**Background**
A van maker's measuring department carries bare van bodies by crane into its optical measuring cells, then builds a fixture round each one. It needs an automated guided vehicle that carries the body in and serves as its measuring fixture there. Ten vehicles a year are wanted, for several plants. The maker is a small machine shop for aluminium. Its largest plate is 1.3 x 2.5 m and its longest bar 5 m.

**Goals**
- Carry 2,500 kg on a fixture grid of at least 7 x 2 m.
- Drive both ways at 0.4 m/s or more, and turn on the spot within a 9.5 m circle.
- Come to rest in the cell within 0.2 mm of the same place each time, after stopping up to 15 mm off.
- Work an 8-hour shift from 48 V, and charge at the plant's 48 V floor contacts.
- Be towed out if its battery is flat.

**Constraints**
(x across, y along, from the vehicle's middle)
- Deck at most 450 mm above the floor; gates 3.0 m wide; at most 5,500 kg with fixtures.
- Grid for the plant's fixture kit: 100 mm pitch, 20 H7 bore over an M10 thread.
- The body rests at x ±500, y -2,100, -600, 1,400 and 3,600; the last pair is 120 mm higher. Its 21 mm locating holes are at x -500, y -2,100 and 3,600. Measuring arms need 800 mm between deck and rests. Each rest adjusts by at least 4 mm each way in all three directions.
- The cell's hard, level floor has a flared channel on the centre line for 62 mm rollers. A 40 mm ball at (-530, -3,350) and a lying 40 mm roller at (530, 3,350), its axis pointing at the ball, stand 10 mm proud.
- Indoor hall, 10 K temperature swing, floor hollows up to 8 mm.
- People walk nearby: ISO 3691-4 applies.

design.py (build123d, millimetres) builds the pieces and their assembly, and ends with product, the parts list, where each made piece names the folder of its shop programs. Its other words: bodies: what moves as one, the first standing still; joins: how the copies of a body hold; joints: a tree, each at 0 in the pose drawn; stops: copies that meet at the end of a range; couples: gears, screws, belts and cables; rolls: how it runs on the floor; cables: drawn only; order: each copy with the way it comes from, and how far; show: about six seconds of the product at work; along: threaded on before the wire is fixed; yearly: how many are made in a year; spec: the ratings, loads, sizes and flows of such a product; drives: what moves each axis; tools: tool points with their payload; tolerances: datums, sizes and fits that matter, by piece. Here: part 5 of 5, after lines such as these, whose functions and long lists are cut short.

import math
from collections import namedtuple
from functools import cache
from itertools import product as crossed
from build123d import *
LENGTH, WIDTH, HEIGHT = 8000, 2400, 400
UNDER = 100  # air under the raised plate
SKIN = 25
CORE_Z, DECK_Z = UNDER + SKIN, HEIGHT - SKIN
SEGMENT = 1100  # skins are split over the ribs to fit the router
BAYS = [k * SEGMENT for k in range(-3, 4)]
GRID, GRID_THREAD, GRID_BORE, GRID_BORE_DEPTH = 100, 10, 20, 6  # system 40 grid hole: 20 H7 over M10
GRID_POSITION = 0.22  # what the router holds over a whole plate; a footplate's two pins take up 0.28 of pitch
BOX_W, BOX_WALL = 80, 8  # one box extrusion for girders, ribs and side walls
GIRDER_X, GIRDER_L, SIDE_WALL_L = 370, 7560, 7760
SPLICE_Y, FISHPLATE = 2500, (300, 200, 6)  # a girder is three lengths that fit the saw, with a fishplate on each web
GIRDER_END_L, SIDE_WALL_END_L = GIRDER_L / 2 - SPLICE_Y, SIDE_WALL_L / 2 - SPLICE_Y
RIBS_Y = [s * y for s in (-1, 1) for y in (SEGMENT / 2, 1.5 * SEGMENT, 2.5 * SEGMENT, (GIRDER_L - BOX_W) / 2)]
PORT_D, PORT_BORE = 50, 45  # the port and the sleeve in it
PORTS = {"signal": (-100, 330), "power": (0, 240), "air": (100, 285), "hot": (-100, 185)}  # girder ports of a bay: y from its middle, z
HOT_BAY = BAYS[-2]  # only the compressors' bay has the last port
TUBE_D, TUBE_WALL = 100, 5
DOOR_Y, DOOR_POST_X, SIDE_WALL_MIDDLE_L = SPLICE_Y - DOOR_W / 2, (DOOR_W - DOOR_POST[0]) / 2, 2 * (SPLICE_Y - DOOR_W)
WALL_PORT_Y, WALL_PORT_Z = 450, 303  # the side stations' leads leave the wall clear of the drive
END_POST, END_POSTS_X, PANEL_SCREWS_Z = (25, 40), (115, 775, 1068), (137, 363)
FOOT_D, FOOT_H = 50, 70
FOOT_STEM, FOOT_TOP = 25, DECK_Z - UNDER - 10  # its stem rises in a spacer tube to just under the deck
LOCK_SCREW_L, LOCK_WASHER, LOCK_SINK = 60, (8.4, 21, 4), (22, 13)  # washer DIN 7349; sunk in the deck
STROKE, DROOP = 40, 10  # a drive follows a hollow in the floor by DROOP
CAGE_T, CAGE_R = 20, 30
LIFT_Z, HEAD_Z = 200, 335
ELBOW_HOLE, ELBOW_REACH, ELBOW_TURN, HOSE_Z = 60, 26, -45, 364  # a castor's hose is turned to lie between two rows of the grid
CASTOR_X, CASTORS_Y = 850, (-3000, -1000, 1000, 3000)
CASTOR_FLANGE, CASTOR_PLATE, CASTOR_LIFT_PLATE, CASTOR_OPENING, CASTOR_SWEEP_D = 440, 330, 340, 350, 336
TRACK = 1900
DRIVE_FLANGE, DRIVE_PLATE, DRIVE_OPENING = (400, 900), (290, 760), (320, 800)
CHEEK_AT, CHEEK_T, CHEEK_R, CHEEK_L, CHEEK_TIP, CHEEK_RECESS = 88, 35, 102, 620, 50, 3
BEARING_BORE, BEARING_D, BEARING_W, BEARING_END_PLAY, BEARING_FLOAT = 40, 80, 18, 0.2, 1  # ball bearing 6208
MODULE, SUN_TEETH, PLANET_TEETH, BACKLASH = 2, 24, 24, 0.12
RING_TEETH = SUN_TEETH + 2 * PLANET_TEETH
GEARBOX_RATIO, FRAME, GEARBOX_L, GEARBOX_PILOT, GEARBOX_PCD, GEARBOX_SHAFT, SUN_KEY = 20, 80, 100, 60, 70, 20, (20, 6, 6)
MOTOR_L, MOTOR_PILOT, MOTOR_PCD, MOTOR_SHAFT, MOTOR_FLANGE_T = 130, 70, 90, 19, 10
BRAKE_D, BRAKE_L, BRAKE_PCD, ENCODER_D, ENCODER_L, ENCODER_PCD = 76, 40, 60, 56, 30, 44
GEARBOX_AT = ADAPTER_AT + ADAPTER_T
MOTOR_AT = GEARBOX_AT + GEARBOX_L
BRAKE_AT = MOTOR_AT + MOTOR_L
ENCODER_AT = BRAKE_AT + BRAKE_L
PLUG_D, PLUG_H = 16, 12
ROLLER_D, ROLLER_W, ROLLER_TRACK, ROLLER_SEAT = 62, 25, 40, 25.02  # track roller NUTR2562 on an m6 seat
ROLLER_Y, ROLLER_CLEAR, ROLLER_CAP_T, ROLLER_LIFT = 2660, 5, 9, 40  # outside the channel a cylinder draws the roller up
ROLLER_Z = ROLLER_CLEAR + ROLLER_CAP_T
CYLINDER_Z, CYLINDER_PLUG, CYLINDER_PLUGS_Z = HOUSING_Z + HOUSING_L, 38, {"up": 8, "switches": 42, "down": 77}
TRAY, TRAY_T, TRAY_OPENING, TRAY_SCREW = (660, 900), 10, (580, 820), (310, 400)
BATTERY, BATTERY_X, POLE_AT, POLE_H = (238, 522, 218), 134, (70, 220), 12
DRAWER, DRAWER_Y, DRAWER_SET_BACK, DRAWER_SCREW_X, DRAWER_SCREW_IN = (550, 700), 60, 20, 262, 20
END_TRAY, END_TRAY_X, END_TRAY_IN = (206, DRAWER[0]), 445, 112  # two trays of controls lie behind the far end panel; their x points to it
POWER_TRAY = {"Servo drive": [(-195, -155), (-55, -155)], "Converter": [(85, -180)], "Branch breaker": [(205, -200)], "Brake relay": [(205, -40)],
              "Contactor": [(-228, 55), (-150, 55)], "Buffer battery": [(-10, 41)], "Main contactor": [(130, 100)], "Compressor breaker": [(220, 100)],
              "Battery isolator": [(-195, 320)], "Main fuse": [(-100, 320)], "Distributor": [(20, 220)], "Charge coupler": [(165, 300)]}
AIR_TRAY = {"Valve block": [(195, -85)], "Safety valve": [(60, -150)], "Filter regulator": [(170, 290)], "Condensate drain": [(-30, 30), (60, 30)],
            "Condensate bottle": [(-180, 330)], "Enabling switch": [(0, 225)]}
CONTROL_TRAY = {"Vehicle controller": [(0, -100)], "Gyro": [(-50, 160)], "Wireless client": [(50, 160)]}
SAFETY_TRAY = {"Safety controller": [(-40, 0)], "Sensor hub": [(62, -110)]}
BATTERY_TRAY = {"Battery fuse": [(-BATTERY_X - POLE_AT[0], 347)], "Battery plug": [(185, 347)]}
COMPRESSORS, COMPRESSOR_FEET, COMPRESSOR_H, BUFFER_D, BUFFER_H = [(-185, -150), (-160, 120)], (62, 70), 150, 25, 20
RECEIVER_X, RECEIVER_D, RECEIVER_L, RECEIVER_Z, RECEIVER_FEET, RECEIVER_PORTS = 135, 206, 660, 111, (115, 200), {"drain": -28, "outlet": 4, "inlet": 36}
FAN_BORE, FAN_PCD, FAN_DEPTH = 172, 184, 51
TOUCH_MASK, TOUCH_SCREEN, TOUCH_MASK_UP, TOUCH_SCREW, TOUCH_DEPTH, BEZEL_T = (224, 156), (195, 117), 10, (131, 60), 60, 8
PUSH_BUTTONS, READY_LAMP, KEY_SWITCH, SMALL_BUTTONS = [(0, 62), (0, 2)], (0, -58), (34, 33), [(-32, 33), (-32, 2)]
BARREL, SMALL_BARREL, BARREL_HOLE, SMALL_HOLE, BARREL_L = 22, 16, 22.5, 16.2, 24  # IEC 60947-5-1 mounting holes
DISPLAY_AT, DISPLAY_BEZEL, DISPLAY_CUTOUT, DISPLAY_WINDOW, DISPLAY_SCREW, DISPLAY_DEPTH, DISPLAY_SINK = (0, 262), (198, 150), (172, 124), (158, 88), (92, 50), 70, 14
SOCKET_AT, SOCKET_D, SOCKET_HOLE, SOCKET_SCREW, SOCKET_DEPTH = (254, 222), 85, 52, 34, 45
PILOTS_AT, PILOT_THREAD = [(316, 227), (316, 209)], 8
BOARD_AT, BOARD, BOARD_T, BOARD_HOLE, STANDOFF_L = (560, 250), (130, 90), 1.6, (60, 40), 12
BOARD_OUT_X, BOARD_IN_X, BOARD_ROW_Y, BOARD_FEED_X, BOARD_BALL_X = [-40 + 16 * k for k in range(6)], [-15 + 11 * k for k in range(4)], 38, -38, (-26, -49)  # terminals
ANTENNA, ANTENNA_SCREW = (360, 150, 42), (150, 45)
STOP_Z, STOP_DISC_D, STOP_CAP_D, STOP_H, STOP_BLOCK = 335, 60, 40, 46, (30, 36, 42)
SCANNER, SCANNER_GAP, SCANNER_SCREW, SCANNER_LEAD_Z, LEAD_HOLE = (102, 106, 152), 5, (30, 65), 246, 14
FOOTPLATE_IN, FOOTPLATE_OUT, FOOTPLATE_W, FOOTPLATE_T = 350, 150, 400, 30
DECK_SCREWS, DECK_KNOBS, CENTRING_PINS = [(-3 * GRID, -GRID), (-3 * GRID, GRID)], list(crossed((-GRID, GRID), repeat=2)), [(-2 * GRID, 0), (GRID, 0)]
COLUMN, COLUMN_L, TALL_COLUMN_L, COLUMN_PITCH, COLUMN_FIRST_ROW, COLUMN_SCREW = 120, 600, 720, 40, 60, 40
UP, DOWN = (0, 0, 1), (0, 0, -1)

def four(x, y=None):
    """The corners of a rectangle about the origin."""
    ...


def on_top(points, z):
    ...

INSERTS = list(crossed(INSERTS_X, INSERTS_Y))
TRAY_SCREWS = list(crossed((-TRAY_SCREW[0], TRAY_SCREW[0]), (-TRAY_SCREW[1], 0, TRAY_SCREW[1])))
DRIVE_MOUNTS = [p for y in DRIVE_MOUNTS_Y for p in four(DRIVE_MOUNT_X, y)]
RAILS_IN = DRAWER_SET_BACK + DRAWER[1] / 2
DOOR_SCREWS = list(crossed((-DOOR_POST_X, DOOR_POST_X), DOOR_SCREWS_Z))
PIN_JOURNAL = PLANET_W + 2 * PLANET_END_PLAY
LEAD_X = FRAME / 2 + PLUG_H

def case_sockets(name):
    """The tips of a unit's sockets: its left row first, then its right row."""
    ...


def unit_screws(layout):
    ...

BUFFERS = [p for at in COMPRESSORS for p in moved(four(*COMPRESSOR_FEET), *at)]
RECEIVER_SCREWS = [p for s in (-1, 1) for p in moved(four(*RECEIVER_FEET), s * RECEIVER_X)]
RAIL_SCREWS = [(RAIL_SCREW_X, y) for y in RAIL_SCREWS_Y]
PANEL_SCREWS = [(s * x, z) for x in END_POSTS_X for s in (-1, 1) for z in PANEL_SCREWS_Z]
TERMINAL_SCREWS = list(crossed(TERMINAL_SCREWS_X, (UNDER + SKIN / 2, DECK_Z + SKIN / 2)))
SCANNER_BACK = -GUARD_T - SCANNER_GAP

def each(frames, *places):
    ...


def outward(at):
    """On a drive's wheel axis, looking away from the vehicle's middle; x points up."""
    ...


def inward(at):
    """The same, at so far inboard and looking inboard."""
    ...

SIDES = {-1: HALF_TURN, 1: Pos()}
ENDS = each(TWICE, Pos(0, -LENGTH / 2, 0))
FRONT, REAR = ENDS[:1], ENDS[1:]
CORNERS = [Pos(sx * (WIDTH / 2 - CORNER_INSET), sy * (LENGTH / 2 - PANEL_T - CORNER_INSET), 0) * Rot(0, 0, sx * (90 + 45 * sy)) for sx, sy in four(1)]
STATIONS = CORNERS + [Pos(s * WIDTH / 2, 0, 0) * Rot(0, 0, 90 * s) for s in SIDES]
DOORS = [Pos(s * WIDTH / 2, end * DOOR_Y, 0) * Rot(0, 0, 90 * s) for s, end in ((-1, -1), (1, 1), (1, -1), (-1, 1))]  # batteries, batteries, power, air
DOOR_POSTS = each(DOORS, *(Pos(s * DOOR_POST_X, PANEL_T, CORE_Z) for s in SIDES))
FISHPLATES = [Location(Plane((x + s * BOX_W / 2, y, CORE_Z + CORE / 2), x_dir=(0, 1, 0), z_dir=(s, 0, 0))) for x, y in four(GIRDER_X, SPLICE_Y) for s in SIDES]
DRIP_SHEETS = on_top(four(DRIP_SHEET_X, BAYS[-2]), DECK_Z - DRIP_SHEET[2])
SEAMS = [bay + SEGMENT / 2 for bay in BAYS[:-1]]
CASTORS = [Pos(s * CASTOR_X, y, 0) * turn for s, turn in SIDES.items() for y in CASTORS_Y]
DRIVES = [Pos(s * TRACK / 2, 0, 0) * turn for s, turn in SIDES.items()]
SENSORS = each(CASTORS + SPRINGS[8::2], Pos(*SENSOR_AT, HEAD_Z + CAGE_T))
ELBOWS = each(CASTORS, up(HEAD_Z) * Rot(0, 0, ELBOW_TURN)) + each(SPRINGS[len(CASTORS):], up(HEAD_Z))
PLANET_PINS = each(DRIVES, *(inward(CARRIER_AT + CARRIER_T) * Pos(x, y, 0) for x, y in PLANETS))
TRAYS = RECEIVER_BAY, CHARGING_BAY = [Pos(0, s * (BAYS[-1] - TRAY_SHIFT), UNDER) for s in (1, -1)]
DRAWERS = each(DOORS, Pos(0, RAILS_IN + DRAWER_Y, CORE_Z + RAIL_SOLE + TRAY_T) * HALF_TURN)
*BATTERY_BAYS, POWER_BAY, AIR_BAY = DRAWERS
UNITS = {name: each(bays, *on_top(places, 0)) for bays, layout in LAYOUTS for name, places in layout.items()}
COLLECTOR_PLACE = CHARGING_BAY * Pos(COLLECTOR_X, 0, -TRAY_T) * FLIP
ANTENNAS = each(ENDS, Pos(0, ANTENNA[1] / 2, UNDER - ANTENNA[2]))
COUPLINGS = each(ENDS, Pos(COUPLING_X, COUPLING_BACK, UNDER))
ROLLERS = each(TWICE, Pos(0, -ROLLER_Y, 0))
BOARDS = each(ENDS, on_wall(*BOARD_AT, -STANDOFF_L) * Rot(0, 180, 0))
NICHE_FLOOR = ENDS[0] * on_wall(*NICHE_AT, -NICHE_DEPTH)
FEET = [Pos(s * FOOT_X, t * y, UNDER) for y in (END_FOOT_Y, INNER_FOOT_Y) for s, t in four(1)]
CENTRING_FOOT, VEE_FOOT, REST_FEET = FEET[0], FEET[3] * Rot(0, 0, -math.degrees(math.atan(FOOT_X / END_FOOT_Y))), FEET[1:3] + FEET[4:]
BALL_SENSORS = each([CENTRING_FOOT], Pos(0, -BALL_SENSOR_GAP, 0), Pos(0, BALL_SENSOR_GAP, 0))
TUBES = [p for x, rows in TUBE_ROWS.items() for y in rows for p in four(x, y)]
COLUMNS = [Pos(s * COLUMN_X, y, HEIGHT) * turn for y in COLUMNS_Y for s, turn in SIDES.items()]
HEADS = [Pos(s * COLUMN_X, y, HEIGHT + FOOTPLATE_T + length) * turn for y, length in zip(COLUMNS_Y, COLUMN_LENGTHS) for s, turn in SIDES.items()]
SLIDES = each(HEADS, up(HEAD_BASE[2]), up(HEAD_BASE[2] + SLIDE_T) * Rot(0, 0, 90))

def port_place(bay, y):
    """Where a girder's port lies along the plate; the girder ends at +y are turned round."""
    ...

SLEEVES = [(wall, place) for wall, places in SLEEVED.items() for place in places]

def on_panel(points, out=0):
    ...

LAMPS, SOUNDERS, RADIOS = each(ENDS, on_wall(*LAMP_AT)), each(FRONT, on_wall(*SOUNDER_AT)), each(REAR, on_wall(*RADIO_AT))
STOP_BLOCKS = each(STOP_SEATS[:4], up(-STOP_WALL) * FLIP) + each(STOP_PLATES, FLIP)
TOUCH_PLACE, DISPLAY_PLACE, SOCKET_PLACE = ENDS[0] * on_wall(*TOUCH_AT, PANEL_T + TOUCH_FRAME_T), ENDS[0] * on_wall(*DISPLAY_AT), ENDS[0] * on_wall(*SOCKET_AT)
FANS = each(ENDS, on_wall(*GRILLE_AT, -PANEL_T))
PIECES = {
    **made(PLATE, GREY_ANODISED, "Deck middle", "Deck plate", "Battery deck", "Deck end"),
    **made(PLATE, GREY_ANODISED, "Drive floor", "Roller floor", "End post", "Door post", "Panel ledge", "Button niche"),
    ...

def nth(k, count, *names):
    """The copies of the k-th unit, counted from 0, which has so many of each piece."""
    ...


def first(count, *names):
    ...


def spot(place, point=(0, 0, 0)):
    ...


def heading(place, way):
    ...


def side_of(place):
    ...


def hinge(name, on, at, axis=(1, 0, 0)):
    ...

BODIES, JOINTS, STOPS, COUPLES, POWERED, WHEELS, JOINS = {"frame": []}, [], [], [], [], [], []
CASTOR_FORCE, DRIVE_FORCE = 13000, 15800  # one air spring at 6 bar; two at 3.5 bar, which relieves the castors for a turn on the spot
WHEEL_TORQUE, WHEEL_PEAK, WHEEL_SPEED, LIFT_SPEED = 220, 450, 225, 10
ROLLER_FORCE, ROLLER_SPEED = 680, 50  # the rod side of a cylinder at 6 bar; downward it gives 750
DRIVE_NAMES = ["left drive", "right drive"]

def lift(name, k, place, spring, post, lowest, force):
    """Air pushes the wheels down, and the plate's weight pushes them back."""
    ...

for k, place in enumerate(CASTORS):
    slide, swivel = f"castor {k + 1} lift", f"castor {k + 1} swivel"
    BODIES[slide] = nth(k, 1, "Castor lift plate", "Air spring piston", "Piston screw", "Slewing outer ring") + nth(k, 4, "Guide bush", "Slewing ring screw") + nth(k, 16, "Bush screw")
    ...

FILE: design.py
for k, (place, name) in enumerate(zip(DRIVES, DRIVE_NAMES)):
    slide, wheels, sun, rotor = (f"{name} {part}" for part in ("lift", "wheels", "sun", "rotor"))
    one = lambda piece: f"{piece}-{k + 1}"
    BODIES[slide] = (nth(k, 1, "Bearing cap", "Ring gear", "Gearbox adapter", "Adapter O-ring", "Pilot O-ring", "Breather plug", "Drain plug", "Gearbox housing", "Motor housing", "Motor stator", "Motor brake", "Motor encoder")
                     + nth(k, 2, "Drive lift plate", "Drive cheek", "Lip seal", "Cheek O-ring", "Plug sealing ring", "Bearing outer ring", "Encoder screw") + nth(k + 4, 2, "Air spring piston", "Piston screw")
                     + nth(k, 3, "Brake screw") + nth(k, 4, "Cheek dowel", "Sealing ring", "Gearbox screw", "Motor screw") + nth(k + 8, 4, "Guide bush") + nth(k + 8, 16, "Bush screw")
                     + nth(k, 6, "Bearing cap screw", "Ring gear screw") + nth(k, 8, "Cheek screw"))
    BODIES[wheels] = (nth(k, 1, "Wheel shaft", "Wheel key", "Carrier key", "Wheel spacer", "Shaft end plate", "Shaft screw, thread lock", "Planet carrier")
                      + nth(k, 2, "Wheel hub", "Drive tyre", "Bearing inner ring") + nth(k, 3, "Planet pin"))
    BODIES[sun], BODIES[rotor] = nth(k, 1, "Sun gear", "Gearbox output"), nth(k, 1, "Motor rotor", "Gearbox input")
    lift(slide, k + 8, place, 2 * k + 8, nth(k, 4, "Drive post")[0], -DROOP, DRIVE_FORCE)
    JOINTS += [hinge(wheels, slide, spot(place * outward(0))), hinge(sun, slide, spot(place * inward(GEARBOX_AT))), hinge(rotor, slide, spot(place * inward(MOTOR_AT + MOTOR_L / 2)))]
    for i in range(3 * k, 3 * k + 3):
        planet = f"{name} planet {i % 3 + 1}"
        BODIES[planet] = nth(i, 1, "Planet gear", "Needle bearing")
        JOINTS.append(hinge(planet, wheels, spot(PLANET_PINS[i], (0, 0, PIN_JOURNAL / 2))))
        COUPLES.append({"follows": planet, "drive": wheels, "ratio": -RING_TEETH / PLANET_TEETH, "between": [BODIES[planet][0], one("Ring gear")]})
        JOINS += [[*BODIES[planet], "press"], [f"Planet pin-{i + 1}", one("Planet carrier"), "press"]]
    COUPLES.append({"follows": sun, "drive": wheels, "ratio": 1 + RING_TEETH / SUN_TEETH, "between": [one("Sun gear"), f"Planet gear-{3 * k + 1}"]})
    COUPLES.append({"follows": rotor, "drive": sun, "ratio": GEARBOX_RATIO, "between": [one("Gearbox input"), one("Gearbox output")], "unit": True})
    POWERED.append({"joint": wheels, "by": [one("Motor stator"), one("Motor rotor")], "rated": WHEEL_TORQUE, "peak": WHEEL_PEAK, "speed": WHEEL_SPEED, "brake": True})
    WHEELS.append([wheels, *nth(k, 2, "Drive tyre")])
    JOINS += [[*BODIES[sun], "press"], [one("Planet carrier"), one("Wheel shaft"), "press"]]  # the carrier is shrunk on warm
    JOINS += [[ring, one("Wheel shaft"), "press"] for ring in nth(k, 2, "Bearing inner ring")]
    for i in range(2 * k, 2 * k + 2):
        JOINS += [[*nth(i, 1, "Drive tyre", "Wheel hub"), "press"], [*nth(i, 1, "Lip seal", "Drive cheek"), "press"]]
        JOINS += [[dowel, f"Drive lift plate-{i + 1}", "press"] for dowel in nth(i, 2, "Cheek dowel")]

for k, place in enumerate(ROLLERS):
    pin, roller, cylinder = f"guide pin {k + 1}", f"guide roller {k + 1}", nth(k, 1, "Roller cylinder", "Roller piston")
    BODIES[pin], BODIES[roller] = nth(k, 1, "Roller pin", "Roller inner ring", "Roller cap", "Roller screw, thread lock", "Roller piston"), nth(k, 1, "Guide roller")
    JOINTS += [{"name": pin, "type": "slide", "on": "frame", "moves": pin, "at": spot(place, (0, 0, CORE_Z)), "axis": list(UP), "range": [0, ROLLER_LIFT]},
               hinge(roller, pin, spot(place, (0, 0, ROLLER_Z + ROLLER_W / 2)), UP)]
    STOPS += [{"joint": pin, "at": end, "between": cylinder[::-1]} for end in (0, ROLLER_LIFT)]
    POWERED.append({"joint": pin, "by": cylinder, "rated": ROLLER_FORCE, "peak": ROLLER_FORCE, "speed": ROLLER_SPEED})
    JOINS += [[*BODIES[pin][:2], "press"], *([bush, f"Roller housing-{k + 1}", "press"] for bush in nth(k, 2, "Roller bush"))]


def beam_at(name, x, y):
    """The length of a girder or side wall that lies there."""
    return f"{name}-{1 + (x > 0)}" if abs(y) < SPLICE_Y else f"{name} end-{1 + (x > 0) if y < 0 else 4 - (x > 0)}"


def bay_of(y):
    return min(BAYS, key=lambda bay: abs(bay - y))


# The core is degreased, abraded and primed, and bonded to both skins with gap-filling structural epoxy; the bond line is drawn without thickness
FLOORS = ["End floor-1", "Roller floor-1", "Castor floor-1", "Drive floor-1", "Castor floor-2", "Roller floor-2", "End floor-2"]
DECKS = ["Deck end-1", "Battery deck-1", "Deck plate-1", "Deck middle-1", "Deck plate-2", "Battery deck-2", "Deck end-2"]
CORE_PIECES = {"Girder": [(0, 2 * SPLICE_Y)] * 2, "Girder end": [(s * (SPLICE_Y + GIRDER_END_L / 2), GIRDER_END_L) for s in SIDES for _ in SIDES],
               "Side wall": [(0, SIDE_WALL_MIDDLE_L)] * 2, "Side wall end": [(s * (SPLICE_Y + SIDE_WALL_END_L / 2), SIDE_WALL_END_L) for s in SIDES for _ in SIDES],
               "Centre rib": [(y, BOX_W) for y in RIBS_Y], "Side rib": [(y, BOX_W) for y in RIBS_Y for _ in SIDES], "Door post": [(post.position.Y, 0) for post in DOOR_POSTS],
               "Spacer tube": [(y, TUBE_D) for _, y in TUBES], "Corner wall": [(c.position.Y, 0) for c in CORNERS]}
for k, skins in enumerate((DECKS, FLOORS)):
    for i, pair in enumerate(zip(skins, skins[1:])):
        JOINS += [[*pair, "glue"], *([dowel, plate, "press"] for dowel in nth(k * len(SEAMS) + i, 2, "Lap dowel") for plate in pair)]
for k, y in enumerate(RIBS_Y):
    for s, side_rib in zip(SIDES, nth(k, 2, "Side rib")):
        JOINS += [[f"Centre rib-{k + 1}", beam_at("Girder", s, y), "glue"], *([side_rib, beam_at(name, s, y), "glue"] for name in ("Girder", "Side wall"))]
for k, plate in enumerate(FISHPLATES):
    JOINS += [[f"Fishplate-{k + 1}", beam_at("Girder", plate.position.X, plate.position.Y + s), "glue"] for s in SIDES]
# The drip sheets are stuck on with elastic acrylic foam tape
JOINS += [[f"Drip sheet-{k + 1}", DECKS[BAYS.index(bay_of(sheet.position.Y))], "glue"] for k, sheet in enumerate(DRIP_SHEETS)]
JOINS.append(["End drip sheet-1", DECKS[-1], "glue"])
for name, spans in CORE_PIECES.items():
    for i, (y, length) in enumerate(spans):
        y = max(BAYS[0] - SEGMENT / 4, min(y, BAYS[-1] + SEGMENT / 4))
        JOINS += [[f"{name}-{i + 1}", skins[k], "glue"] for k, bay in enumerate(BAYS) if abs(y - bay) < (SEGMENT + length) / 2 for skins in (FLOORS, DECKS)]
for k, (floor, deck) in enumerate(((FLOORS[0], DECKS[0]), (FLOORS[-1], DECKS[-1]))):
    ledge = f"Panel ledge-{k + 1}"
    JOINS += [[ledge, deck, "glue"], *([post, end, "glue"] for post in nth(k, 2 * len(END_POSTS_X), "End post") for end in (floor, ledge))]
JOINS += [[liner, f"Battery frame-{k + 1}", "glue"] for k in range(len(BATTERY_BAYS)) for liner in nth(k, 2, "Battery liner")]
JOINS += [[f"Port sleeve-{k + 1}", wall, "press"] for k, (wall, _) in enumerate(SLEEVES)]
# A head's two slides are set once, by 5 each way, and clamped; they count as part of the frame
JOINS += [[pin, f"Footplate-{k + 1}", "press"] for k in range(len(COLUMNS)) for pin in nth(k, 1, "Centring pin", "Diamond pin")]
JOINS += [[*nth(k, 1, "Lead grommet", "Scanner guard"), "press"] for k in range(len(STATIONS))]
JOINS += [[standoff, panel, "press"] for k, panel in enumerate(("Front panel-1", "Rear panel-1")) for standoff in nth(k, 4, "Board standoff")]  # clinched in; their heads are drawn plain
JOINS += [[pane, "Touch panel-1", "glue"] for pane in first(1, "Touch screen", "Screen surround")]
REST_NAMES = ["Rest pin-1", *first(5, "Rest pad"), "Diamond rest pin-1", "Rest pad-6"]
JOINS += [["Van body-1", name, "rests"] for name in REST_NAMES]


# ======== Order of assembly
def put(names, way=None, travel=60):
    return {"put": [names] if isinstance(names, str) else names, **({"from": list(way), "travel": travel} if way else {})}


def group(name, way, travel, *steps):
    """Builds something on the bench, then brings it in."""
    return [{"group": name, "steps": list(steps)}, put("@" + name, way, travel)]


def back(way):
    return [-v for v in way]


def cage(k, kind, number, posts, springs, slide):
    """Flange and posts, the sliding part between them, and the head plate; the bushes' screws are tightened once the bushes are on their posts."""
    return [put(f"{kind} flange-{number}"), put(posts, UP), put(nth(k, 4, "Lower post screw"), DOWN), *slide,
            put(f"{kind} head plate-{number}", UP), put(nth(k, 4, "Upper post screw") + nth(springs[0], 2 * springs[1], "Air spring screw"), UP),
            put(f"Stroke sensor-{k + 1}", UP, 100)]


def lift_plate_steps(k, count, spring):
    """The k-th set of so many bushes, and an air spring with its elbow."""
    return [put(nth(k, count, "Guide bush"), UP, 110), put(nth(k, 4 * count, "Bush screw"), UP, 100), put(nth(spring, 1, "Air spring", "Air spring piston"), UP),
            put(nth(spring, 1, "Piston screw"), DOWN, 110), put(nth(spring, 1, "Air elbow"), UP, 20)]


def castor_steps(k):
    slide = group(f"castor {k + 1}", UP, 340, put(nth(k, 1, "Castor lift plate")), put(nth(k, 1, "Slewing outer ring", "Slewing inner ring"), DOWN),
                  put(nth(k, 4, "Slewing ring screw"), UP), *lift_plate_steps(k, 4, k), put(nth(k, 1, "Castor fork"), DOWN), put(nth(k, 4, "Fork screw, thread lock"), DOWN, 130),
                  *(put(nth(i, 1, "Castor wheel", "Castor tyre", "Castor wheel bearings"), DOWN, 160) for i in (2 * k, 2 * k + 1)),
                  put(nth(k, 1, "Castor axle"), (-1, 0, 0), 170), put(nth(k, 1, "Axle nut"), (1, 0, 0)))
    return group(f"castor unit {k + 1}", DOWN, 300, *cage(k, "Castor", k + 1, nth(k, 4, "Guide post"), (k, 1), slide))


def drive_steps(k):
    name, out = DRIVE_NAMES[k], heading(DRIVES[k], (1, 0, 0))
    inboard, one = back(out), lambda *pieces: nth(k, 1, *pieces)
    steps = [put(one("Wheel shaft")), put(one("Wheel key"), UP)]
    for i, face in ((2 * k, inboard), (2 * k + 1, out)):
        steps += group(f"drive wheel {i + 1}", out, 220, put(f"Wheel hub-{i + 1}"), put(f"Drive tyre-{i + 1}", face, 90))
    steps.append(put(one("Wheel spacer"), out, 100))
    for i, face in ((2 * k, out), (2 * k + 1, inboard)):
        steps += group(f"cheek {i + 1}", face, 80, put(f"Drive cheek-{i + 1}"), put(nth(i, 1, "Lip seal", "Cheek O-ring"), face), put(nth(i, 1, "Bearing outer ring", "Bearing inner ring"), face))
    steps.append(put(nth(k, 4, "Cheek dowel"), UP))
    for i in (2 * k, 2 * k + 1):
        steps += group(f"saddle {i + 1}", UP, 160, put(f"Drive lift plate-{i + 1}"), *lift_plate_steps(i + 16, 2, i + 8))
    steps += [put(nth(k, 8, "Cheek screw"), UP, 140), put(one("Shaft end plate"), out), put(one("Shaft screw, thread lock"), out), put(one("Bearing cap"), out), put(nth(k, 6, "Bearing cap screw"), out),
              put(one("Carrier key"), UP, 10)]
    planets = [step for i in range(3 * k, 3 * k + 3) for step in group(f"planet {i + 1}", inboard, 40, put(f"Planet gear-{i + 1}"), put(f"Needle bearing-{i + 1}", inboard))]
    steps += group(f"{name} carrier", inboard, 60, put(one("Planet carrier")), *planets, put(nth(k, 3, "Planet pin"), inboard))
    steps.append(put(one("Ring gear"), inboard, 70))
    steps += group(f"{name} gearbox", inboard, 60, put(one("Gearbox adapter")), put(one("Pilot O-ring"), inboard, 20), put(one("Gearbox housing", "Gearbox output", "Gearbox input"), inboard),
                   put(nth(k, 4, "Sealing ring"), out), put(nth(k, 4, "Gearbox screw"), out), put(one("Sun gear", "Adapter O-ring"), out),
                   put(nth(k, 2, "Plug sealing ring"), inboard, 20), put(one("Breather plug", "Drain plug"), inboard, 20))
    steps += [put(nth(k, 6, "Ring gear screw"), inboard, 110), put(one("Motor housing", "Motor stator", "Motor rotor"), inboard), put(nth(k, 4, "Motor screw"), inboard, 150),
              put(one("Motor brake"), inboard, 70), put(nth(k, 3, "Brake screw"), inboard), put(one("Motor encoder"), inboard), put(nth(k, 2, "Encoder screw"), inboard)]
    return group(f"{name} unit", DOWN, 300, *cage(k + 8, "Drive", k + 1, nth(k, 4, "Drive post"), (k + 4, 2), group(name, UP, 340, *steps)))


def roller_steps(k):
    """The pin is tightened on the rod to 15 N m, with medium thread lock, while the flats of both lie open; in its bushes it centres the cylinder before that is screwed down."""
    one, (lower, upper) = lambda *pieces: nth(k, 1, *pieces), nth(k, 2, "Roller bush")
    cylinder = group(f"cylinder with pin {k + 1}", UP, 240, put(one("Roller cylinder", "Roller piston")), put(one("Roller pin"), DOWN))
    unit = group(f"guide roller unit {k + 1}", DOWN, 240, put(one("Roller housing")), put(upper, DOWN, 100), put(lower, DOWN), *cylinder,
                 put(nth(k, 2, "Cylinder screw"), UP, 110), put(one("Roller inner ring", "Guide roller"), DOWN), put(one("Roller cap"), DOWN),
                 put(one("Roller screw, thread lock"), DOWN))
    return [*unit, put(nth(k, 4, "Housing screw"), DOWN, 40)]


def units_on(layout):
    return [copy for name, places in layout.items() for copy in first(len(places), name)]


def filled_tray(name, layout, way, travel):
    return group(name.lower(), way, travel, put(f"{name}-1"), put(units_on(layout), UP), put(first(len(unit_screws(layout)), f"{name} screw"), UP, 140))


def tray_steps():
    steps = [*filled_tray("Control tray", CONTROL_TRAY, (0, 1, 0), 240), *filled_tray("Safety tray", SAFETY_TRAY, (0, 1, 0), 240), put(first(4, "End tray screw"), UP, 40)]
    steps += group("receiver tray", DOWN, 280, put("Receiver tray-1"), put(first(2, "Air receiver"), UP), put(first(len(RECEIVER_SCREWS), "Receiver screw"), UP, 260))
    steps += group("charging tray", DOWN, 60, put("Charging tray-1"), put(["Charging collector-1", *first(2, "Charging brush")], DOWN), put(first(4, "Collector screw"), DOWN))
    return steps + [put(first(len(TRAYS) * len(TRAY_SCREWS), "Tray screw"), DOWN)]


def door_steps(k):
    """A drawer is filled on the bench and slid in; then its door is shut."""
    out = heading(DOORS[k], (0, -1, 0))
    if k < len(BATTERY_BAYS):
        filled = group(f"battery drawer {k + 1}", out, 740, put(nth(k, 1, "Battery tray")), put(nth(k, 1, "Battery frame", *BATTERY_TRAY), UP),
                       put(nth(k, 4, "Battery frame screw", "Battery tray screw") + nth(k, 2, "Tie rod", "Battery liner"), UP), put(nth(k, 2, "Battery"), UP, 260), put(nth(k, 2, "Clamp bar"), UP), put(nth(k, 2, "Tie rod nut"), UP))
    elif DRAWERS[k] is POWER_BAY:
        filled = filled_tray("Power tray", POWER_TRAY, out, 740)
    else:
        filled = group("compressor tray", out, 740, put("Compressor tray-1"), put(units_on(AIR_TRAY) + first(len(BUFFERS), "Rubber buffer"), UP), put(first(2, "Compressor"), UP),
                       put(first(len(unit_screws(AIR_TRAY) + BUFFERS), "Compressor tray screw, thread lock"), UP, 180))
    return [*filled, put(nth(k, 2, "Drawer screw"), UP, 40), put(nth(k, 1, "Service door"), out), put(nth(k, len(DOOR_SCREWS), "Door screw"), out)]


def panel_steps(k, panel, devices, nuts, *more):
    out = heading(ENDS[k], (0, -1, 0))
    inside = back(out)
    return group(panel.lower(), out, 120, put(f"{panel}-1"), put(nth(k, 4, "Board standoff"), out, 20), put(nth(k, 1, "Fan", "IO board"), inside), put(nth(k, 4, "Board screw"), inside),
                 put([f"Fan grille-{k + 1}", *devices], out, 100), put(nth(k, 4, "Fan screw"), out), put(nuts, inside), *more) + [put(nth(k, len(PANEL_SCREWS), "Panel screw"), out)]


def front_steps():
    out, inside = (0, -1, 0), (0, 1, 0)
    panel = panel_steps(0, "Front panel", ["Warning lamp-1", "Sounder-1", "Charging socket-1", *first(2, "Pilot lamp")], ["Panel nut-1", "Panel nut-3"],
                        put(first(1, "Status display", "Display window"), out, 100), put(first(6, "Bezel screw"), inside, 100))
    terminal = group("terminal", out, 120, put("Terminal plate-1"), put("Touch panel frame-1", out), put(first(1, "Touch panel", "Screen surround", "Touch screen"), out, 100),
                     put(first(4, "Touch panel screw"), inside, 100), put("Button niche-1", inside), put(first(4, "Niche screw", "Frame screw"), out),
                     put(first(2, "Push button", "Small button") + first(1, "Ready lamp", "Key switch"), out), put(first(3, "Niche nut", "Small niche nut"), inside))
    return [*panel, *terminal, put(first(len(TERMINAL_SCREWS), "Terminal screw"), out)]

def stop_steps(k):
    out, contacts = heading(STATIONS[k], (0, -1, 0)), nth(k, 1, "Stop contact block")
    button = [put(nth(k, 1, "Emergency stop button")), put(nth(k, 1, "Stop button disc"), back(out), 40)]
    if k < len(CORNERS):
        way_in = [[-130 * v for v in out], [-140 * side_of(STATIONS[k]), 0, 0], [0, math.copysign(200, out[1]), 0]]  # through the open end face
        return [*group(f"stop button {k + 1}", out, 40, *button), {**put(contacts), "path": way_in}]
    side = k - len(CORNERS)
    return [*group(f"stop button {k + 1}", out, 60, *button, put(nth(side, 1, "Stop plate"), back(out), 40), put(contacts, back(out))), put(nth(side, 4, "Stop plate screw"), out)]


def scanner_steps(k):
    out = heading(STATIONS[k], (0, -1, 0))
    return [put(nth(k, 1, "Scanner guard"), out), put(nth(k, 4, "Guard screw") + nth(k, 1, "Lead grommet"), out, 130),
            put(nth(k, 1, "Safety laser scanner", "Scanner plug", "Scanner window"), out, 130)]


def column_steps(k):
    bar, inboard = f"Column-{k + 1}" if k < 6 else f"Tall column-{k - 5}", heading(COLUMNS[k], (-1, 0, 0))
    slides = [put(names, UP, 80) for i, slide in enumerate(("Lower slide", "Upper slide")) for names in (nth(k, 1, slide), nth(2 * k + i, 2, "Slide washer"), nth(2 * k + i, 2, "Slide screw"))]
    return group(f"column {k + 1}", UP, 40, put(nth(k, 1, "Footplate")), put(nth(k, 1, "Centring pin", "Diamond pin"), DOWN), put([bar, *nth(k, 4, "Eye bolt")], UP), put(nth(k, 4, "Column screw"), DOWN),
                 put(nth(k, 1, "Strut"), inboard), put(nth(k, 1, "Strut screw"), DOWN), put(nth(k, 1, "Connecting bolt"), back(inboard), 140),
                 *group(f"head base {k + 1}", UP, 60, put(nth(k, 1, "Head base")), put(nth(k, 2, "Head lug"), DOWN), put(nth(k, 4, "Lug screw"), DOWN)),
                 put(nth(k, 4, "Head screw"), UP, 80), *slides, put(nth(k, 1, "Head riser"), UP), put(nth(k, 2, "Riser screw"), UP, 100),
                 *group(f"rest pin {k + 1}", UP, 40, put(REST_NAMES[k]), put(nth(k, 1, "Rest pin lock nut"), DOWN)), put(nth(k, 1, "Jack lever"), inboard),
                 *(put(f"Jack screw-{i + 1}", heading(HEADS[k], way)) for i, way in ((2 * k, (1, 0, 0)), (2 * k + 1, (0, 1, 0)), (len(SLIDES) + k, (0, -1, 0)))))


def for_each(steps, count):
    return [step for k in range(count) for step in steps(k)]


def sleeve_steps():
    return [put([f"Port sleeve-{k + 1}" for k, (_, place) in enumerate(SLEEVES) if heading(place, UP)[0] == s], (s, 0, 0), 15) for s in SIDES]


def skin_steps(k, skins):
    """From the middle outward; each seam is dowelled while its glue is wet."""
    middle = len(skins) // 2
    plates = [put(skins[middle], DOWN if k else None), *(put([skins[middle - i], skins[middle + i]], DOWN) for i in range(1, middle + 1))]
    return [*plates, put(nth(k, 2 * len(SEAMS), "Lap dowel"), DOWN, 40)]


def railed_floor(k):
    rails, screws = (nth(k, count, name) + nth(k + 2, count, name) for count, name in ((2, "Drawer rail"), (2 * len(RAIL_SCREWS), "Rail screw")))
    return group(f"railed floor {k + 1}", DOWN, 60, put(f"Roller floor-{k + 1}"), put(rails, UP), put(screws, UP))[0]


def foot_steps():
    return [put(first(len(REST_FEET), "Rest foot") + first(1, "Centring foot", "Vee foot"), DOWN, FOOT_TOP + 20), put(first(len(FEET), "Foot lock washer"), UP, 20),
            put(first(len(FEET), "Foot lock screw"), UP, LOCK_SCREW_L + 20)]


# The sandwich is bonded deck down on a ground master bed, whose pins hold each deck plate by two grid bores while the dowel holes are reamed and the glue cures.
# Grid holes over a glue face are plugged until then. It is filled before it is turned over; the order shows it upright
# Batteries, fuses, drives, valves and compressors come out through the side doors, and the controls through the far end, with the plate on the floor.
# Cages, feet, receivers and collector come out downward, with the plate raised on its four jacking pads by toe jacks and set on trestles.
# All screws of cages, drives and trays go in with medium thread lock; the names say so only for those that turn or shake most
ORDER = [*skin_steps(0, DECKS), put(first(2 * len(INSERTS), "Grid insert"), UP, 30),
         put(first(len(ENDS), "Panel ledge") + first(len(DRIP_SHEETS), "Drip sheet") + ["End drip sheet-1"], DOWN),
         *(put(first(len(spans), name), DOWN, 280) for name, spans in CORE_PIECES.items()), put(first(4 * len(END_POSTS_X), "End post") + first(len(FISHPLATES), "Fishplate"), DOWN, 280),
         *sleeve_steps(), *map(railed_floor, range(2)), *skin_steps(1, [floor.replace("Roller floor-", "@railed floor ") for floor in FLOORS]),
         *for_each(stop_steps, len(STATIONS)),
         *for_each(castor_steps, len(CASTORS)), put(first(4 * len(CASTORS), "Castor mount screw"), DOWN),
         *for_each(drive_steps, len(DRIVES)), put(first(2 * len(DRIVE_MOUNTS), "Drive mount screw"), DOWN),
         *for_each(roller_steps, len(ROLLERS)), *tray_steps(), *for_each(door_steps, len(DOORS)), *foot_steps(),
         put(first(4, "Jacking pad") + first(2, "Tow lug"), DOWN), put(first(8, "Jacking pad screw", "Tow lug screw"), DOWN),
         put(first(2, "Transponder antenna", "Air coupling", "Ball sensor"), DOWN), put(first(8, "Antenna screw"), DOWN),
         *front_steps(), *panel_steps(1, "Rear panel", ["Warning lamp-2", "Wireless antenna-1"], ["Panel nut-2", "Panel nut-4"]),
         *for_each(scanner_steps, len(STATIONS)), put(first(2 * len(STATIONS), "Roof screw"), UP, 20),
         *for_each(column_steps, len(COLUMNS)), put(first(len(DECK_SCREWS) * len(COLUMNS), "Deck screw") + first(len(DECK_KNOBS) * len(COLUMNS), "Deck knob"), UP),
         put("Van body-1", UP, 300)]

# ======== Cables and hoses
# A lead to a floor tray, end tray, cage or panel is cut 300 longer than drawn, so that this can be drawn out; the spare is tied in a coil beside its plug, clear of all that moves
# Draw cords are laid in both girders before the sandwich is closed, and each lead is drawn in before its plug is fitted.
CABLES = []
WIRES = {"battery": (11, "red rubber"), "return": (11, "black rubber"), "power": (11, "orange rubber"), "charge": (8, "red rubber"), "feed": (8, "black rubber"), "bus": (7, "green rubber"),
         "safety": (6, "yellow rubber"), "signal": (5, "grey rubber"), "hose": (8, "blue plastic"), "hot hose": (10, "stainless steel")}  # the last is PTFE in steel braid, for 230 C
THIN_LANES = [lane for lane in crossed(range(-16, 17, 8), repeat=2) if math.hypot(*lane) < PORT_BORE / 2 - 4]
THICK_LANES = list(crossed((-12, 0, 12), repeat=2))
UPPER, POWER = ("signal", "air"), ("power",)  # the levels of a girder that a lead may take
LANES = {(side, level): {lane: set() for lane in sorted(THIN_LANES if level in UPPER else THICK_LANES, key=lambda p: math.hypot(*p))} for side in SIDES for level in PORTS}
FREE_SOCKETS = {f"{name}-{k + 1}": [spot(place, p) for p in case_sockets(name)] for name, places in UNITS.items() for k, place in enumerate(places)}
END_LANE_Y, LOW_LANE_Z, PORT_MOUTH, PANEL_LANE = LENGTH / 2 - 150, 168, 85, 118
LOOP_Y, LOOP_Z, HOP_Z, ROLLER_LANE_Y, RECEIVER_LANE = 200, 326, 290, ROLLER_Y - 110, 250
SERVICE_LOOP_X, SERVICE_LOOP_Y, SERVICE_Z, PLUG_RISE = (325, 460), (-250, 70), 340, 36  # beside a drawer, in its coordinates, but SERVICE_Z from the floor
End = namedtuple("End", "side where y corners")  # where a lead leaves a girder, and its corners from the plug to that mouth; side 0 takes either girder


def lay(kind, corners, end_body="frame"):
    """A cable along straight runs, each corner rounded to a little over three diameters."""
    d, finish = WIRES[kind]
    points = [Vector(*p) for p in corners]
    runs = [(b - a).normalized() for a, b in zip(points, points[1:])]
    through = [(points[0], runs[0])]
    for corner, before, after in zip(points[1:], runs, runs[1:]):
        tangent = 3.2 * d * math.tan(math.radians(before.get_angle(after)) / 2)
        if tangent > 0.1:
            through += [(corner - before * tangent, before), (corner + after * tangent, after)]
    through.append((points[-1], runs[-1]))
    bodies = ["frame"] * (len(through) - 3) + [end_body] * min(3, len(through))  # the last bend goes with its plug
    CABLES.append({"d": d, "finish": finish, "through": [[body, [round(v, 2) for v in p], [round(v, 4) for v in way]] for body, (p, way) in zip(bodies, through)]})


def socket_of(unit, which=0):
    return FREE_SOCKETS[unit].pop(which)


def above(point, z):
    return [point[0], point[1], z]


def arch(kind, start, end, z=HOP_Z):
    lay(kind, [start, above(start, z), above(end, z), end])


def hop(kind, *units):
    """Between two units of one bay, by their nearest free sockets that leave room for both bends."""
    span = lambda pair: math.dist(pair[0][:2], pair[1][:2])
    plugs = min((pair for pair in crossed(*(FREE_SOCKETS[unit] for unit in units)) if span(pair) > 7 * WIRES[kind][0]), key=span)
    for unit, plug in zip(units, plugs):
        FREE_SOCKETS[unit].remove(plug)
    arch(kind, *plugs, HOP_Z + 11 * (len(CABLES) % 3))


def duct(side, levels, *ends):
    """The corners of a free lane through a girder; each end is a centre bay ("in", y), a side bay ("out", y) or an end of the plate ("end", sign)."""
    reach = sorted(y * LENGTH if where == "end" else y for where, y in ends)
    passed = {bay for bay in BAYS if reach[0] <= bay <= reach[1]}
    free = {level: [lane for lane, taken in LANES[side, level].items() if not taken & passed] for level in levels}
    level = max(levels, key=lambda name: len(free[name]))
    across, rise = lane = free[level][0]
    LANES[side, level][lane] |= passed
    port_y, z = PORTS[level][0], PORTS[level][1] + rise

    def mouth(where, y):
        if where == "end":
            return [[side * GIRDER_X + across, y * END_LANE_Y, z]]
        xs = [side * (GIRDER_X + (PORT_MOUTH if where == "out" else -PORT_MOUTH))] + [side * GIRDER_X + across] * (reach[0] != reach[1])
        return [[x, port_place(y, port_y) + across, z] for x in xs]

    return mouth(*ends[0]) + mouth(*ends[1])[::-1]


def lead(kind, start, end, levels=UPPER, end_body="frame"):
    """Through the girders; where it changes sides, it crosses the centre bay beside its start."""
    near, far, middle = start.side or end.side, end.side or start.side, ("in", start.y)
    if near == far:
        way = duct(near, levels, (start.where, start.y), (end.where, end.y))
    else:
        way = duct(near, levels, (start.where, start.y), middle) + duct(far, levels, middle, (end.where, end.y))
    lay(kind, [*start.corners(way[0]), *way[1:-1], *end.corners(way[-1])[::-1]], end_body)


def plain_end(side, where, y, *corners):
    return End(side, where, y, lambda mouth: [*corners, mouth])


def on_drawer(plug, hand=1):
    """Over the drawer's side edge, and through a lying U beside it, which rolls as the drawer comes out by 500."""
    bay = POWER_BAY if plug[0] > 0 else AIR_BAY

    def corners(mouth):
        (x, y, top), (port_x, port_y, low) = (spot(bay.inverse(), p) for p in (plug, mouth))
        lane = (mouth[1] + GRID / 2) % GRID - GRID / 2
        z = max(top + PLUG_RISE, SERVICE_Z + (mouth[2] - PORTS["air"][1]) / 3 - bay.position.Z)
        inner, outer, rear, front = hand * (SERVICE_LOOP_X[0] + lane), hand * (SERVICE_LOOP_X[1] - lane), SERVICE_LOOP_Y[0] - lane, SERVICE_LOOP_Y[1] - lane
        over = [(hand * max(hand * x, 0), rear, z)] * (y - rear > 2 * PLUG_RISE)
        behind = port_y + 5 + lane / 2
        return [spot(bay, p) for p in ((x, y, top), (x, y, z), *over, (inner, rear, z), (inner, front, low), (outer, front, low), (outer, behind, low), (port_x, behind, low))]

    return End(side_of(bay), "out", bay_of(plug[1]), corners)


def on_end_tray(plug):
    """Up from the plug, and into the open end of a girder; on its way to the other side it passes inside the end posts."""
    def corners(mouth):
        x, _, z = mouth
        y = min(plug[1], END_LANE_Y) if plug[0] * x < 0 else plug[1] if abs(plug[0] - x) > PORT_D else GIRDER_L / 2 - 5
        return [plug, above(plug, z), [x, y, z]]

    return End(0, "end", 1, corners)


def at(unit):
    plug = socket_of(unit)
    return on_end_tray(plug) if plug[1] > GIRDER_L / 2 else on_drawer(plug)


def in_front(side, plug):
    """A plug that looks inward from the near end panel."""
    return plain_end(side, "end", -1, plug, [plug[0], -END_LANE_Y, plug[2]])


def at_rear(kind, start, *corners):
    """From a socket on an end tray to a plug in the same compartment."""
    lay(kind, [start, above(start, max(corners[0][2], HOP_Z)), *corners])


def on_cage(fitting, outlet, run=0):
    """Up on to a head plate, into a fitting; run is the straight before a fitting that is turned. In the end bays only the air port is clear of the foot's tube."""
    side, plug, bend = side_of(fitting), spot(fitting, outlet), spot(fitting, (outlet[0] - run, *outlet[1:]))
    bay = bay_of(plug[1])
    edge = CASTOR_X - CASTOR_PLATE / 2 if bay else (TRACK - DRIVE_PLATE[0]) / 2
    return plain_end(side, "out", bay, plug, *[bend] * (run > 0), [side * (edge - 30), bend[1], HOSE_Z]), ("air",) if abs(bay) == BAYS[-1] or plug[1] > bay else ("signal",)


def on_roller(k, which):
    plug = spot(ROLLERS[k], (0, CYLINDER_PLUG, CYLINDER_Z + CYLINDER_PLUGS_Z[which]))
    return plain_end(0 if which != "switches" else 1, "in", bay_of(plug[1]), plug, [0, math.copysign(ROLLER_LANE_Y, plug[1]), plug[2]])


def on_drive(k, station):
    """A lying U, which rolls as the drive rises and falls."""
    plug = spot(DRIVES[k] * inward(station), (LEAD_X, 0, 0))
    return End(side_of(DRIVES[k]), "out", 0, lambda mouth: [plug, above(plug, LOOP_Z), [plug[0], LOOP_Y, LOOP_Z], [plug[0], LOOP_Y, mouth[2]], mouth])


def on_receiver(side, which):
    port = spot(RECEIVER_BAY, (side * RECEIVER_X, -RECEIVER_L / 2 - PLUG_H, RECEIVER_Z + RECEIVER_PORTS[which]))
    return plain_end(0, "in", HOT_BAY, port, [port[0], port[1] - RECEIVER_LANE, port[2]])


def lay_batteries():
    """Each drawer is fused at its pole and has its plug; from there the leads run in the girders only."""
    ends = []
    for k, bay in enumerate(BATTERY_BAYS):
        pole = lambda x, way: spot(bay, (x + 12 * way[0], POLE_AT[1] + 12 * way[1], BATTERY[2] + POLE_H / 2))
        inner, outer, (fuse, connector) = BATTERY_X - POLE_AT[0], BATTERY_X + POLE_AT[0], nth(k, 1, "Battery fuse", "Battery plug")
        lay("battery", [pole(-inner, (1, 0)), pole(inner, (-1, 0))])
        for kind, x, plug in (("battery", -outer, socket_of(fuse)), ("return", outer, socket_of(connector, 2))):
            lay(kind, [pole(x, (0, 1)), above(plug, pole(x, (0, 1))[2]), plug])
        arch("battery", socket_of(fuse), socket_of(connector), PORTS["power"][1])
        for x, z in ((340, 170), (320, 130)):  # round the drawer, so that it can be drawn once it is unplugged
            plug = socket_of(connector)
            ends.append(plain_end(side_of(bay), "out", bay_of(plug[1]), plug, above(plug, spot(bay, (0, 0, z))[2]), spot(bay, (x, 300, z)),
                                  spot(bay, (x, RAILS_IN + DRAWER_Y + GIRDER_X + PORT_MOUTH - WIDTH / 2, z))))
    link_from, minus, plus, link_to = ends
    lead("battery", link_to, link_from, POWER)
    lead("return", minus, at("Battery isolator-1"), POWER)
    lead("battery", plus, at("Battery isolator-1"), POWER)


def lay_power():
    hop("battery", "Battery isolator-1", "Main fuse-1")
    hop("battery", "Main fuse-1", "Main contactor-1")
    hop("battery", "Main contactor-1", "Distributor-1")
    hop("return", "Distributor-1", "Battery isolator-1")
    hop("signal", "Main fuse-1", "Main contactor-1")
    hop("signal", "Main contactor-1", "Distributor-1")
    lead("signal", at("Main contactor-1"), in_front(1, spot(NICHE_FLOOR, (*KEY_SWITCH, -BARREL_L))))
    for kind, side in zip(("battery", "return"), SIDES):
        hop(kind, "Distributor-1", "Contactor-1")
        hop(kind, "Contactor-1", "Contactor-2")
        hop(kind, "Contactor-2", "Branch breaker-1")
        hop("charge", "Charge coupler-1", "Battery isolator-1")
        collector = spot(COLLECTOR_PLACE, (0, 5 * side, -TRAY_T - PLUG_H))
        lead("charge", at("Charge coupler-1"), plain_end(1, "in", BAYS[0], collector, above(collector, HOP_Z)))
        lead("charge", at("Charge coupler-1"), in_front(1, spot(SOCKET_PLACE, (10 * side, 0, -SOCKET_DEPTH))))
    hop("feed", "Distributor-1", "Converter-1")
    hop("feed", "Converter-1", "Buffer battery-1")
    hop("power", "Distributor-1", "Compressor breaker-1")
    for k, (drive, (x, y)) in enumerate(zip(first(2, "Servo drive"), COMPRESSORS)):
        hop("power", "Branch breaker-1", drive)
        hop("signal", drive, "Brake relay-1")
        for kind, unit, station in (("power", drive, MOTOR_AT + MOTOR_L / 2), ("signal", "Brake relay-1", BRAKE_AT + BRAKE_L / 2 + 4), ("bus", drive, ENCODER_AT + ENCODER_L / 2)):
            lead(kind, at(unit), on_drive(k, station), POWER, f"{DRIVE_NAMES[k]} lift")
        lead("feed", at("Compressor breaker-1"), on_drawer(spot(AIR_BAY, (x, y, BUFFER_H + 125))))
    lead("feed", at("Converter-1"), at("Vehicle controller-1"))
    lead("feed", at("Buffer battery-1"), at("Safety controller-1"))


def lay_safety():
    safety = "Safety controller-1"
    for station, contacts in zip(STATIONS, STOP_BLOCKS):
        side, y = side_of(station), station.position.Y
        for plug, depth, z in ((spot(contacts, (0, 0, STOP_BLOCK[2])), 62, WALL_PORT_Z + 5), (spot(station, (0, SCANNER_BACK, SCANNER_LEAD_Z)), 40, WALL_PORT_Z - 5)):
            bend, x = spot(station, (0, 160, plug[2])), side * (WIDTH / 2 - depth)
            if y > 1:
                at_rear("safety", socket_of(safety), bend, plug)
            elif y < -1:
                lead("safety", at(safety), plain_end(side, "end", -1, plug, bend))
            else:  # along the rib and inside the side wall, round the drive
                lead("safety", at(safety), plain_end(side, "out", 0, plug, [x, 0, plug[2]], [x, -WALL_PORT_Y, z], [side * (GIRDER_X + PORT_MOUTH), -WALL_PORT_Y, z]), ("signal",))
    for unit in 2 * first(2, "Servo drive") + first(2, "Contactor") + first(1, "Brake relay", "Charge coupler", "Safety valve", "Valve block", "Valve block", "Enabling switch"):
        lead("safety", at(safety), at(unit))
    lead("safety", at(safety), in_front(1, spot(SOCKET_PLACE, (0, -14, -SOCKET_DEPTH))))  # pilot contacts


def lay_signals():
    controller, hub = "Vehicle controller-1", "Sensor hub-1"
    antennas = [spot(place, (0, 0, ANTENNA[2] + SKIN + PLUG_H)) for place in ANTENNAS]
    boards = [spot(place, (BOARD_FEED_X, -BOARD_ROW_Y, BOARD_T + 10)) for place in BOARDS]
    radio, riser = spot(RADIOS[0], (0, 0, -BARREL_L)), [boards[1][0], boards[1][1] - PLUG_RISE, boards[1][2]]
    at_rear("signal", socket_of("Wireless client-1", -1), [radio[0], radio[1] - PLUG_RISE, radio[2]], radio)
    at_rear("bus", socket_of(controller), above(riser, HOP_Z), riser, boards[1])
    arch("bus", socket_of(controller, -1), antennas[1])
    arch("bus", socket_of(controller), socket_of(hub))
    for unit in first(1, "Safety controller", "Wireless client", "Gyro"):
        hop("bus", controller, unit)
    for unit in first(2, "Servo drive") + first(1, "Branch breaker", "Compressor breaker", "Valve block"):
        lead("bus", at(controller), at(unit))
    lead("bus", at(controller), plain_end(-1, "end", -1, antennas[0], above(antennas[0], LOW_LANE_Z), [0, -END_LANE_Y, LOW_LANE_Z], [-200, -END_LANE_Y, LOW_LANE_Z]))
    for side, plug in ((1, boards[0]), (-1, spot(TOUCH_PLACE, (0, 0, -TOUCH_DEPTH - PLUG_H))), (1, spot(DISPLAY_PLACE, (0, 0, -DISPLAY_DEPTH - PLUG_H)))):
        lead("bus", at(controller), in_front(side, plug))
    for end in (at("Filter regulator-1"), on_roller(0, "switches"), on_roller(1, "switches")):
        lead("signal", at(hub), end)
    tails = lambda places: [spot(place, (0, 0, -BARREL_L)) for place in places]
    loads = [[spot(fan, (0, 0, -FAN_DEPTH)), *tails([lamp])] for fan, lamp in zip(FANS, LAMPS)]
    loads[0] += tails(SOUNDERS + [NICHE_FLOOR * Pos(*READY_LAMP)] + each(FRONT, *on_panel(PILOTS_AT)))
    buttons = tails(each([NICHE_FLOOR], *on_top(PUSH_BUTTONS + SMALL_BUTTONS, 0)))
    for board, plugs, row, y in ((BOARDS[0], loads[0], BOARD_OUT_X, BOARD_ROW_Y), (BOARDS[1], loads[1], BOARD_OUT_X, BOARD_ROW_Y), (BOARDS[0], buttons, BOARD_IN_X, -BOARD_ROW_Y)):
        for k, (plug, x) in enumerate(zip(plugs, row)):
            terminal = spot(board, (x, y, BOARD_T + 10))
            lane = math.copysign(LENGTH / 2 - PANEL_LANE - 3 * k, plug[1])
            lay("signal", [terminal, [terminal[0], lane, terminal[2]], [plug[0], lane, plug[2]], plug])
    for k, (sensor, x) in enumerate(zip(BALL_SENSORS, BOARD_BALL_X)):  # through the end rib's window; the second passes beside the foot's tube
        terminal, plug = spot(BOARDS[0], (x, -BOARD_ROW_Y, BOARD_T + 10)), spot(sensor, (0, 0, SKIN))
        lane, aside, low = -END_LANE_Y - 8 - 6 * k, plug[0] - 80 * k, terminal[2] - 36
        lay("signal", [terminal, [terminal[0], lane, terminal[2]], [terminal[0], lane, low], [aside, lane, low], *[[aside, plug[1], low]] * k, above(plug, low), plug])


def lay_lifts():
    for k, elbow in enumerate(ELBOWS):
        lead("hose", at("Valve block-1"), *on_cage(elbow, (-ELBOW_REACH, 0, HOSE_Z - HEAD_Z), 45 * (k < len(CASTORS))))
    for k, port in crossed(range(len(ROLLERS)), ("up", "down")):
        lead("hose", at("Valve block-1"), on_roller(k, port))
    for sensor in SENSORS:
        lead("signal", at("Sensor hub-1"), *on_cage(sensor, (-18, 0, HOSE_Z - HEAD_Z - CAGE_T)))


def lay_air():
    regulator, bottle = "Filter regulator-1", "Condensate bottle-1"
    for side, (x, y), coupling, drain in zip(SIDES, COMPRESSORS, COUPLINGS, first(2, "Condensate drain")):
        lead("hot hose", on_drawer(spot(AIR_BAY, (x, y - 90, BUFFER_H + COMPRESSOR_H)), -1), on_receiver(side, "inlet"), ("hot",))
        lead("hose", at(regulator), on_receiver(side, "outlet"), POWER)
        lead("hose", at(drain), on_receiver(side, "drain"), POWER)
        hop("hose", drain, bottle)
        hop("signal", "Valve block-1", drain)
        plug = spot(coupling, (0, 0, SKIN))
        over = [[x, side * END_LANE_Y, HOP_Z] for x in (-END_TRAY_X, -END_POSTS_X[1])] * (side > 0)  # clear of the safety controller
        lead("hose", at(regulator), plain_end(0, "end", side, plug, above(plug, 170), [plug[0], side * END_LANE_Y, 200], *over[::-1]), UPPER if over else POWER)
    hop("hose", regulator, bottle)
    hop("hose", regulator, "Safety valve-1")
    hop("hose", "Safety valve-1", "Valve block-1")


for lay_all in (lay_lifts, lay_batteries, lay_power, lay_air, lay_signals, lay_safety):
    lay_all()

LIFTS = [drive["joint"] for drive in POWERED if drive["joint"].endswith("lift")]
SWIVELS = [f"castor {k + 1} swivel" for k in range(len(CASTORS))]
SET_DOWN = {**{name: UNDER - FOOT_H for name in LIFTS}, **{f"guide pin {k + 1}": ROLLER_LIFT for k in range(len(ROLLERS))}}
GRID_CORNERS = [[x, y, SKIN - GRID_BORE_DEPTH / 2] for x, y in four(WIDTH / 2 - GRID, (SEGMENT - GRID) / 2)]

product = {
    "name": "Driverless measuring plate, an automated guided vehicle for van bodies",
    "yearly": 10,
    "pieces": PIECES,
    "bodies": BODIES,
    "joins": JOINS,
    "joints": JOINTS,
    "stops": STOPS,
    "couples": COUPLES,
    "drives": POWERED,
    "rolls": {"along": [0, 1, 0], "wheels": WHEELS},
    "tools": [{"on": "Deck middle-1", "at": [0, 0, HEIGHT], "payload_kg": 2500}],
    "tolerances": {
        **{name: {"general": "ISO 2768-mK", "datums": [[GRID / 2, GRID / 2, SKIN], *GRID_CORNERS[::2]], "features": [{"at": at, "size": "H7", "position": GRID_POSITION} for at in GRID_CORNERS]}
           for name in ("Deck middle", "Deck plate", "Battery deck", "Deck end")},
        **{name: {"general": "ISO 2768-mK", "datums": [[0, 0, 0]], "features": [{"at": [0, 0, length], "place": 0.1}]} for name, length in (("Column", COLUMN_L), ("Tall column", TALL_COLUMN_L))},
        "Footplate": {"general": "ISO 2768-mK", "datums": [[0, 0, 0], [*CENTRING_PINS[0], FOOTPLATE_T / 2]],
                      "features": [{"at": [x, y, FOOTPLATE_T / 2], "size": "H7", "position": 0.05} for x, y in CENTRING_PINS]},
        "Drive cheek": {"general": "ISO 2768-mK", "features": [{"at": [0, 0, CHEEK_T - CHEEK_RECESS - BEARING_W / 2], "size": "H7", "ra": 0.8}]},
        "together": [["Drive cheek", "Drive lift plate"], ["Deck middle", "Deck plate"], ["Deck plate", "Battery deck"], ["Battery deck", "Deck end"],
                     ["Drive floor", "Castor floor"], ["Castor floor", "Roller floor"], ["Roller floor", "End floor"]]},
    # Rails and their loads:
    # 48 V, 125 A: two drawers in series, each two 12 V 200 Ah batteries > 160 A fuse > plug; then isolator > main fuse (125 A) > main contactor > distributor > back through the isolator.
    #   Single leads of 35 mm2 for 125 C, none on the frame. Control fuse (2 A) > key switch > 48 V coil of the main contactor > the distributor's return bar.
    #   Charging collector and charging socket (40 A; two leads of 16 mm2 each) > charge coupler (50 A fuses) > isolator: they charge with the key off, and their contacts stay dead.
    #   Distributor (16 A fuse) > converter (10 A). Distributor (32 A fuse), ahead of the safety contactors > compressor breaker: 16 A > each compressor (9 A; 2 x 2.5 mm2).
    #   Distributor > two safety contactors in series (two leads of 35 mm2) > branch breaker: 70 A > each servo drive (25 A rated, 55 A peak; 2 x 10 mm2).
    #   The compressors pause while a drive is over its rating, so the most that flows is 2 x 55 + 10 = 120 A.
    #   Each servo drive > its motor (4 x 6 mm2), its encoder (5 V) and, by the brake relay's resting contact, its brake (24 V output, 0.8 A); each has a loop for the lift.
    # 24 V, 20 A: converter > vehicle controller, and converter > buffer battery > safety controller (2.5 mm2); both pass it on in their hybrid cables.
    #   Vehicle controller > servo drives, both breakers, gyro, both transponder antennas, touch panel, display, wireless client, valve block's logic, sensor hub, both I/O boards.
    #   Sensor hub < ten stroke sensors, the supply's pressure switch, the end switches of both roller cylinders. I/O boards (2 A each) > fans, lamps and sounder, and < the four buttons and both ball sensors.
    #   Safety controller < six scanners, six stop buttons, the enabling switch and the charging socket's pilot contacts, two channels each; < the charge coupler's signal contacts;
    #   < both encoders, passed on by the servo drives; < the pressure switches of both drive circuits. It allows 0.5 m/s at any corner (7 deg/s on the spot), and switches the fields by direction.
    #   Its travel outputs > the coils of both safety contactors and safe torque off of both drives, so the brakes fall in. Its lift outputs > safety valve and the valve block's coil supply.
    #   A stop button or a scanner drops both groups. A plug in the charging socket, a live collector or a drive circuit under 1.5 bar drops only travel, so the springs can fill again.
    # Air, 8 bar: each compressor > braided hose, in a loop and a port of its own > its receiver > filter regulator (6 bar; shop air by either coupling) > safety valve > valve block.
    #   Nothing bypasses the safety valve. Valve block > four castor circuits, one circuit at 3.5 bar for each drive's springs, and both ports of each roller cylinder.
    #   At a stop the safety valve vents the block, its pilot check valves shut, and the plate stays at its height with the drive wheels pressed down and braked.
    #   Each receiver's dip tube > its condensate drain, which the valve block opens for a second after each run of the compressors > bottle; the water separator drains there too.
    # Towing with the 48 V dead: the enabling switch's key starts the buffer battery (92 W for half an hour) and locks travel out. The stop buttons still work.
    #   While the grip is held, the safety valve opens, and the block's valves at rest fill all springs and draw the rollers up. Once the drive circuits have their pressure,
    #   the safety controller feeds both brakes through the brake relay (1.7 A), and the wheels roll. Letting go, a stop button or more than 0.3 m/s brakes them with the full 5.1 kN.
    "cables": CABLES,
    "order": ORDER,
    "show": [{"move": {"roll": 1000}, "seconds": 2.5},
             {"move": SET_DOWN, "seconds": 1.5},
             {"move": {name: 0 for name in SET_DOWN}, "seconds": 1.5},
             {"move": {name: 180 for name in SWIVELS}, "seconds": 1},
             {"move": {"roll": 0}, "seconds": 2.5}],
    "spec": {"grams": 4800000, "volts": 48, "watts": 900, "run_hours": 8},
}
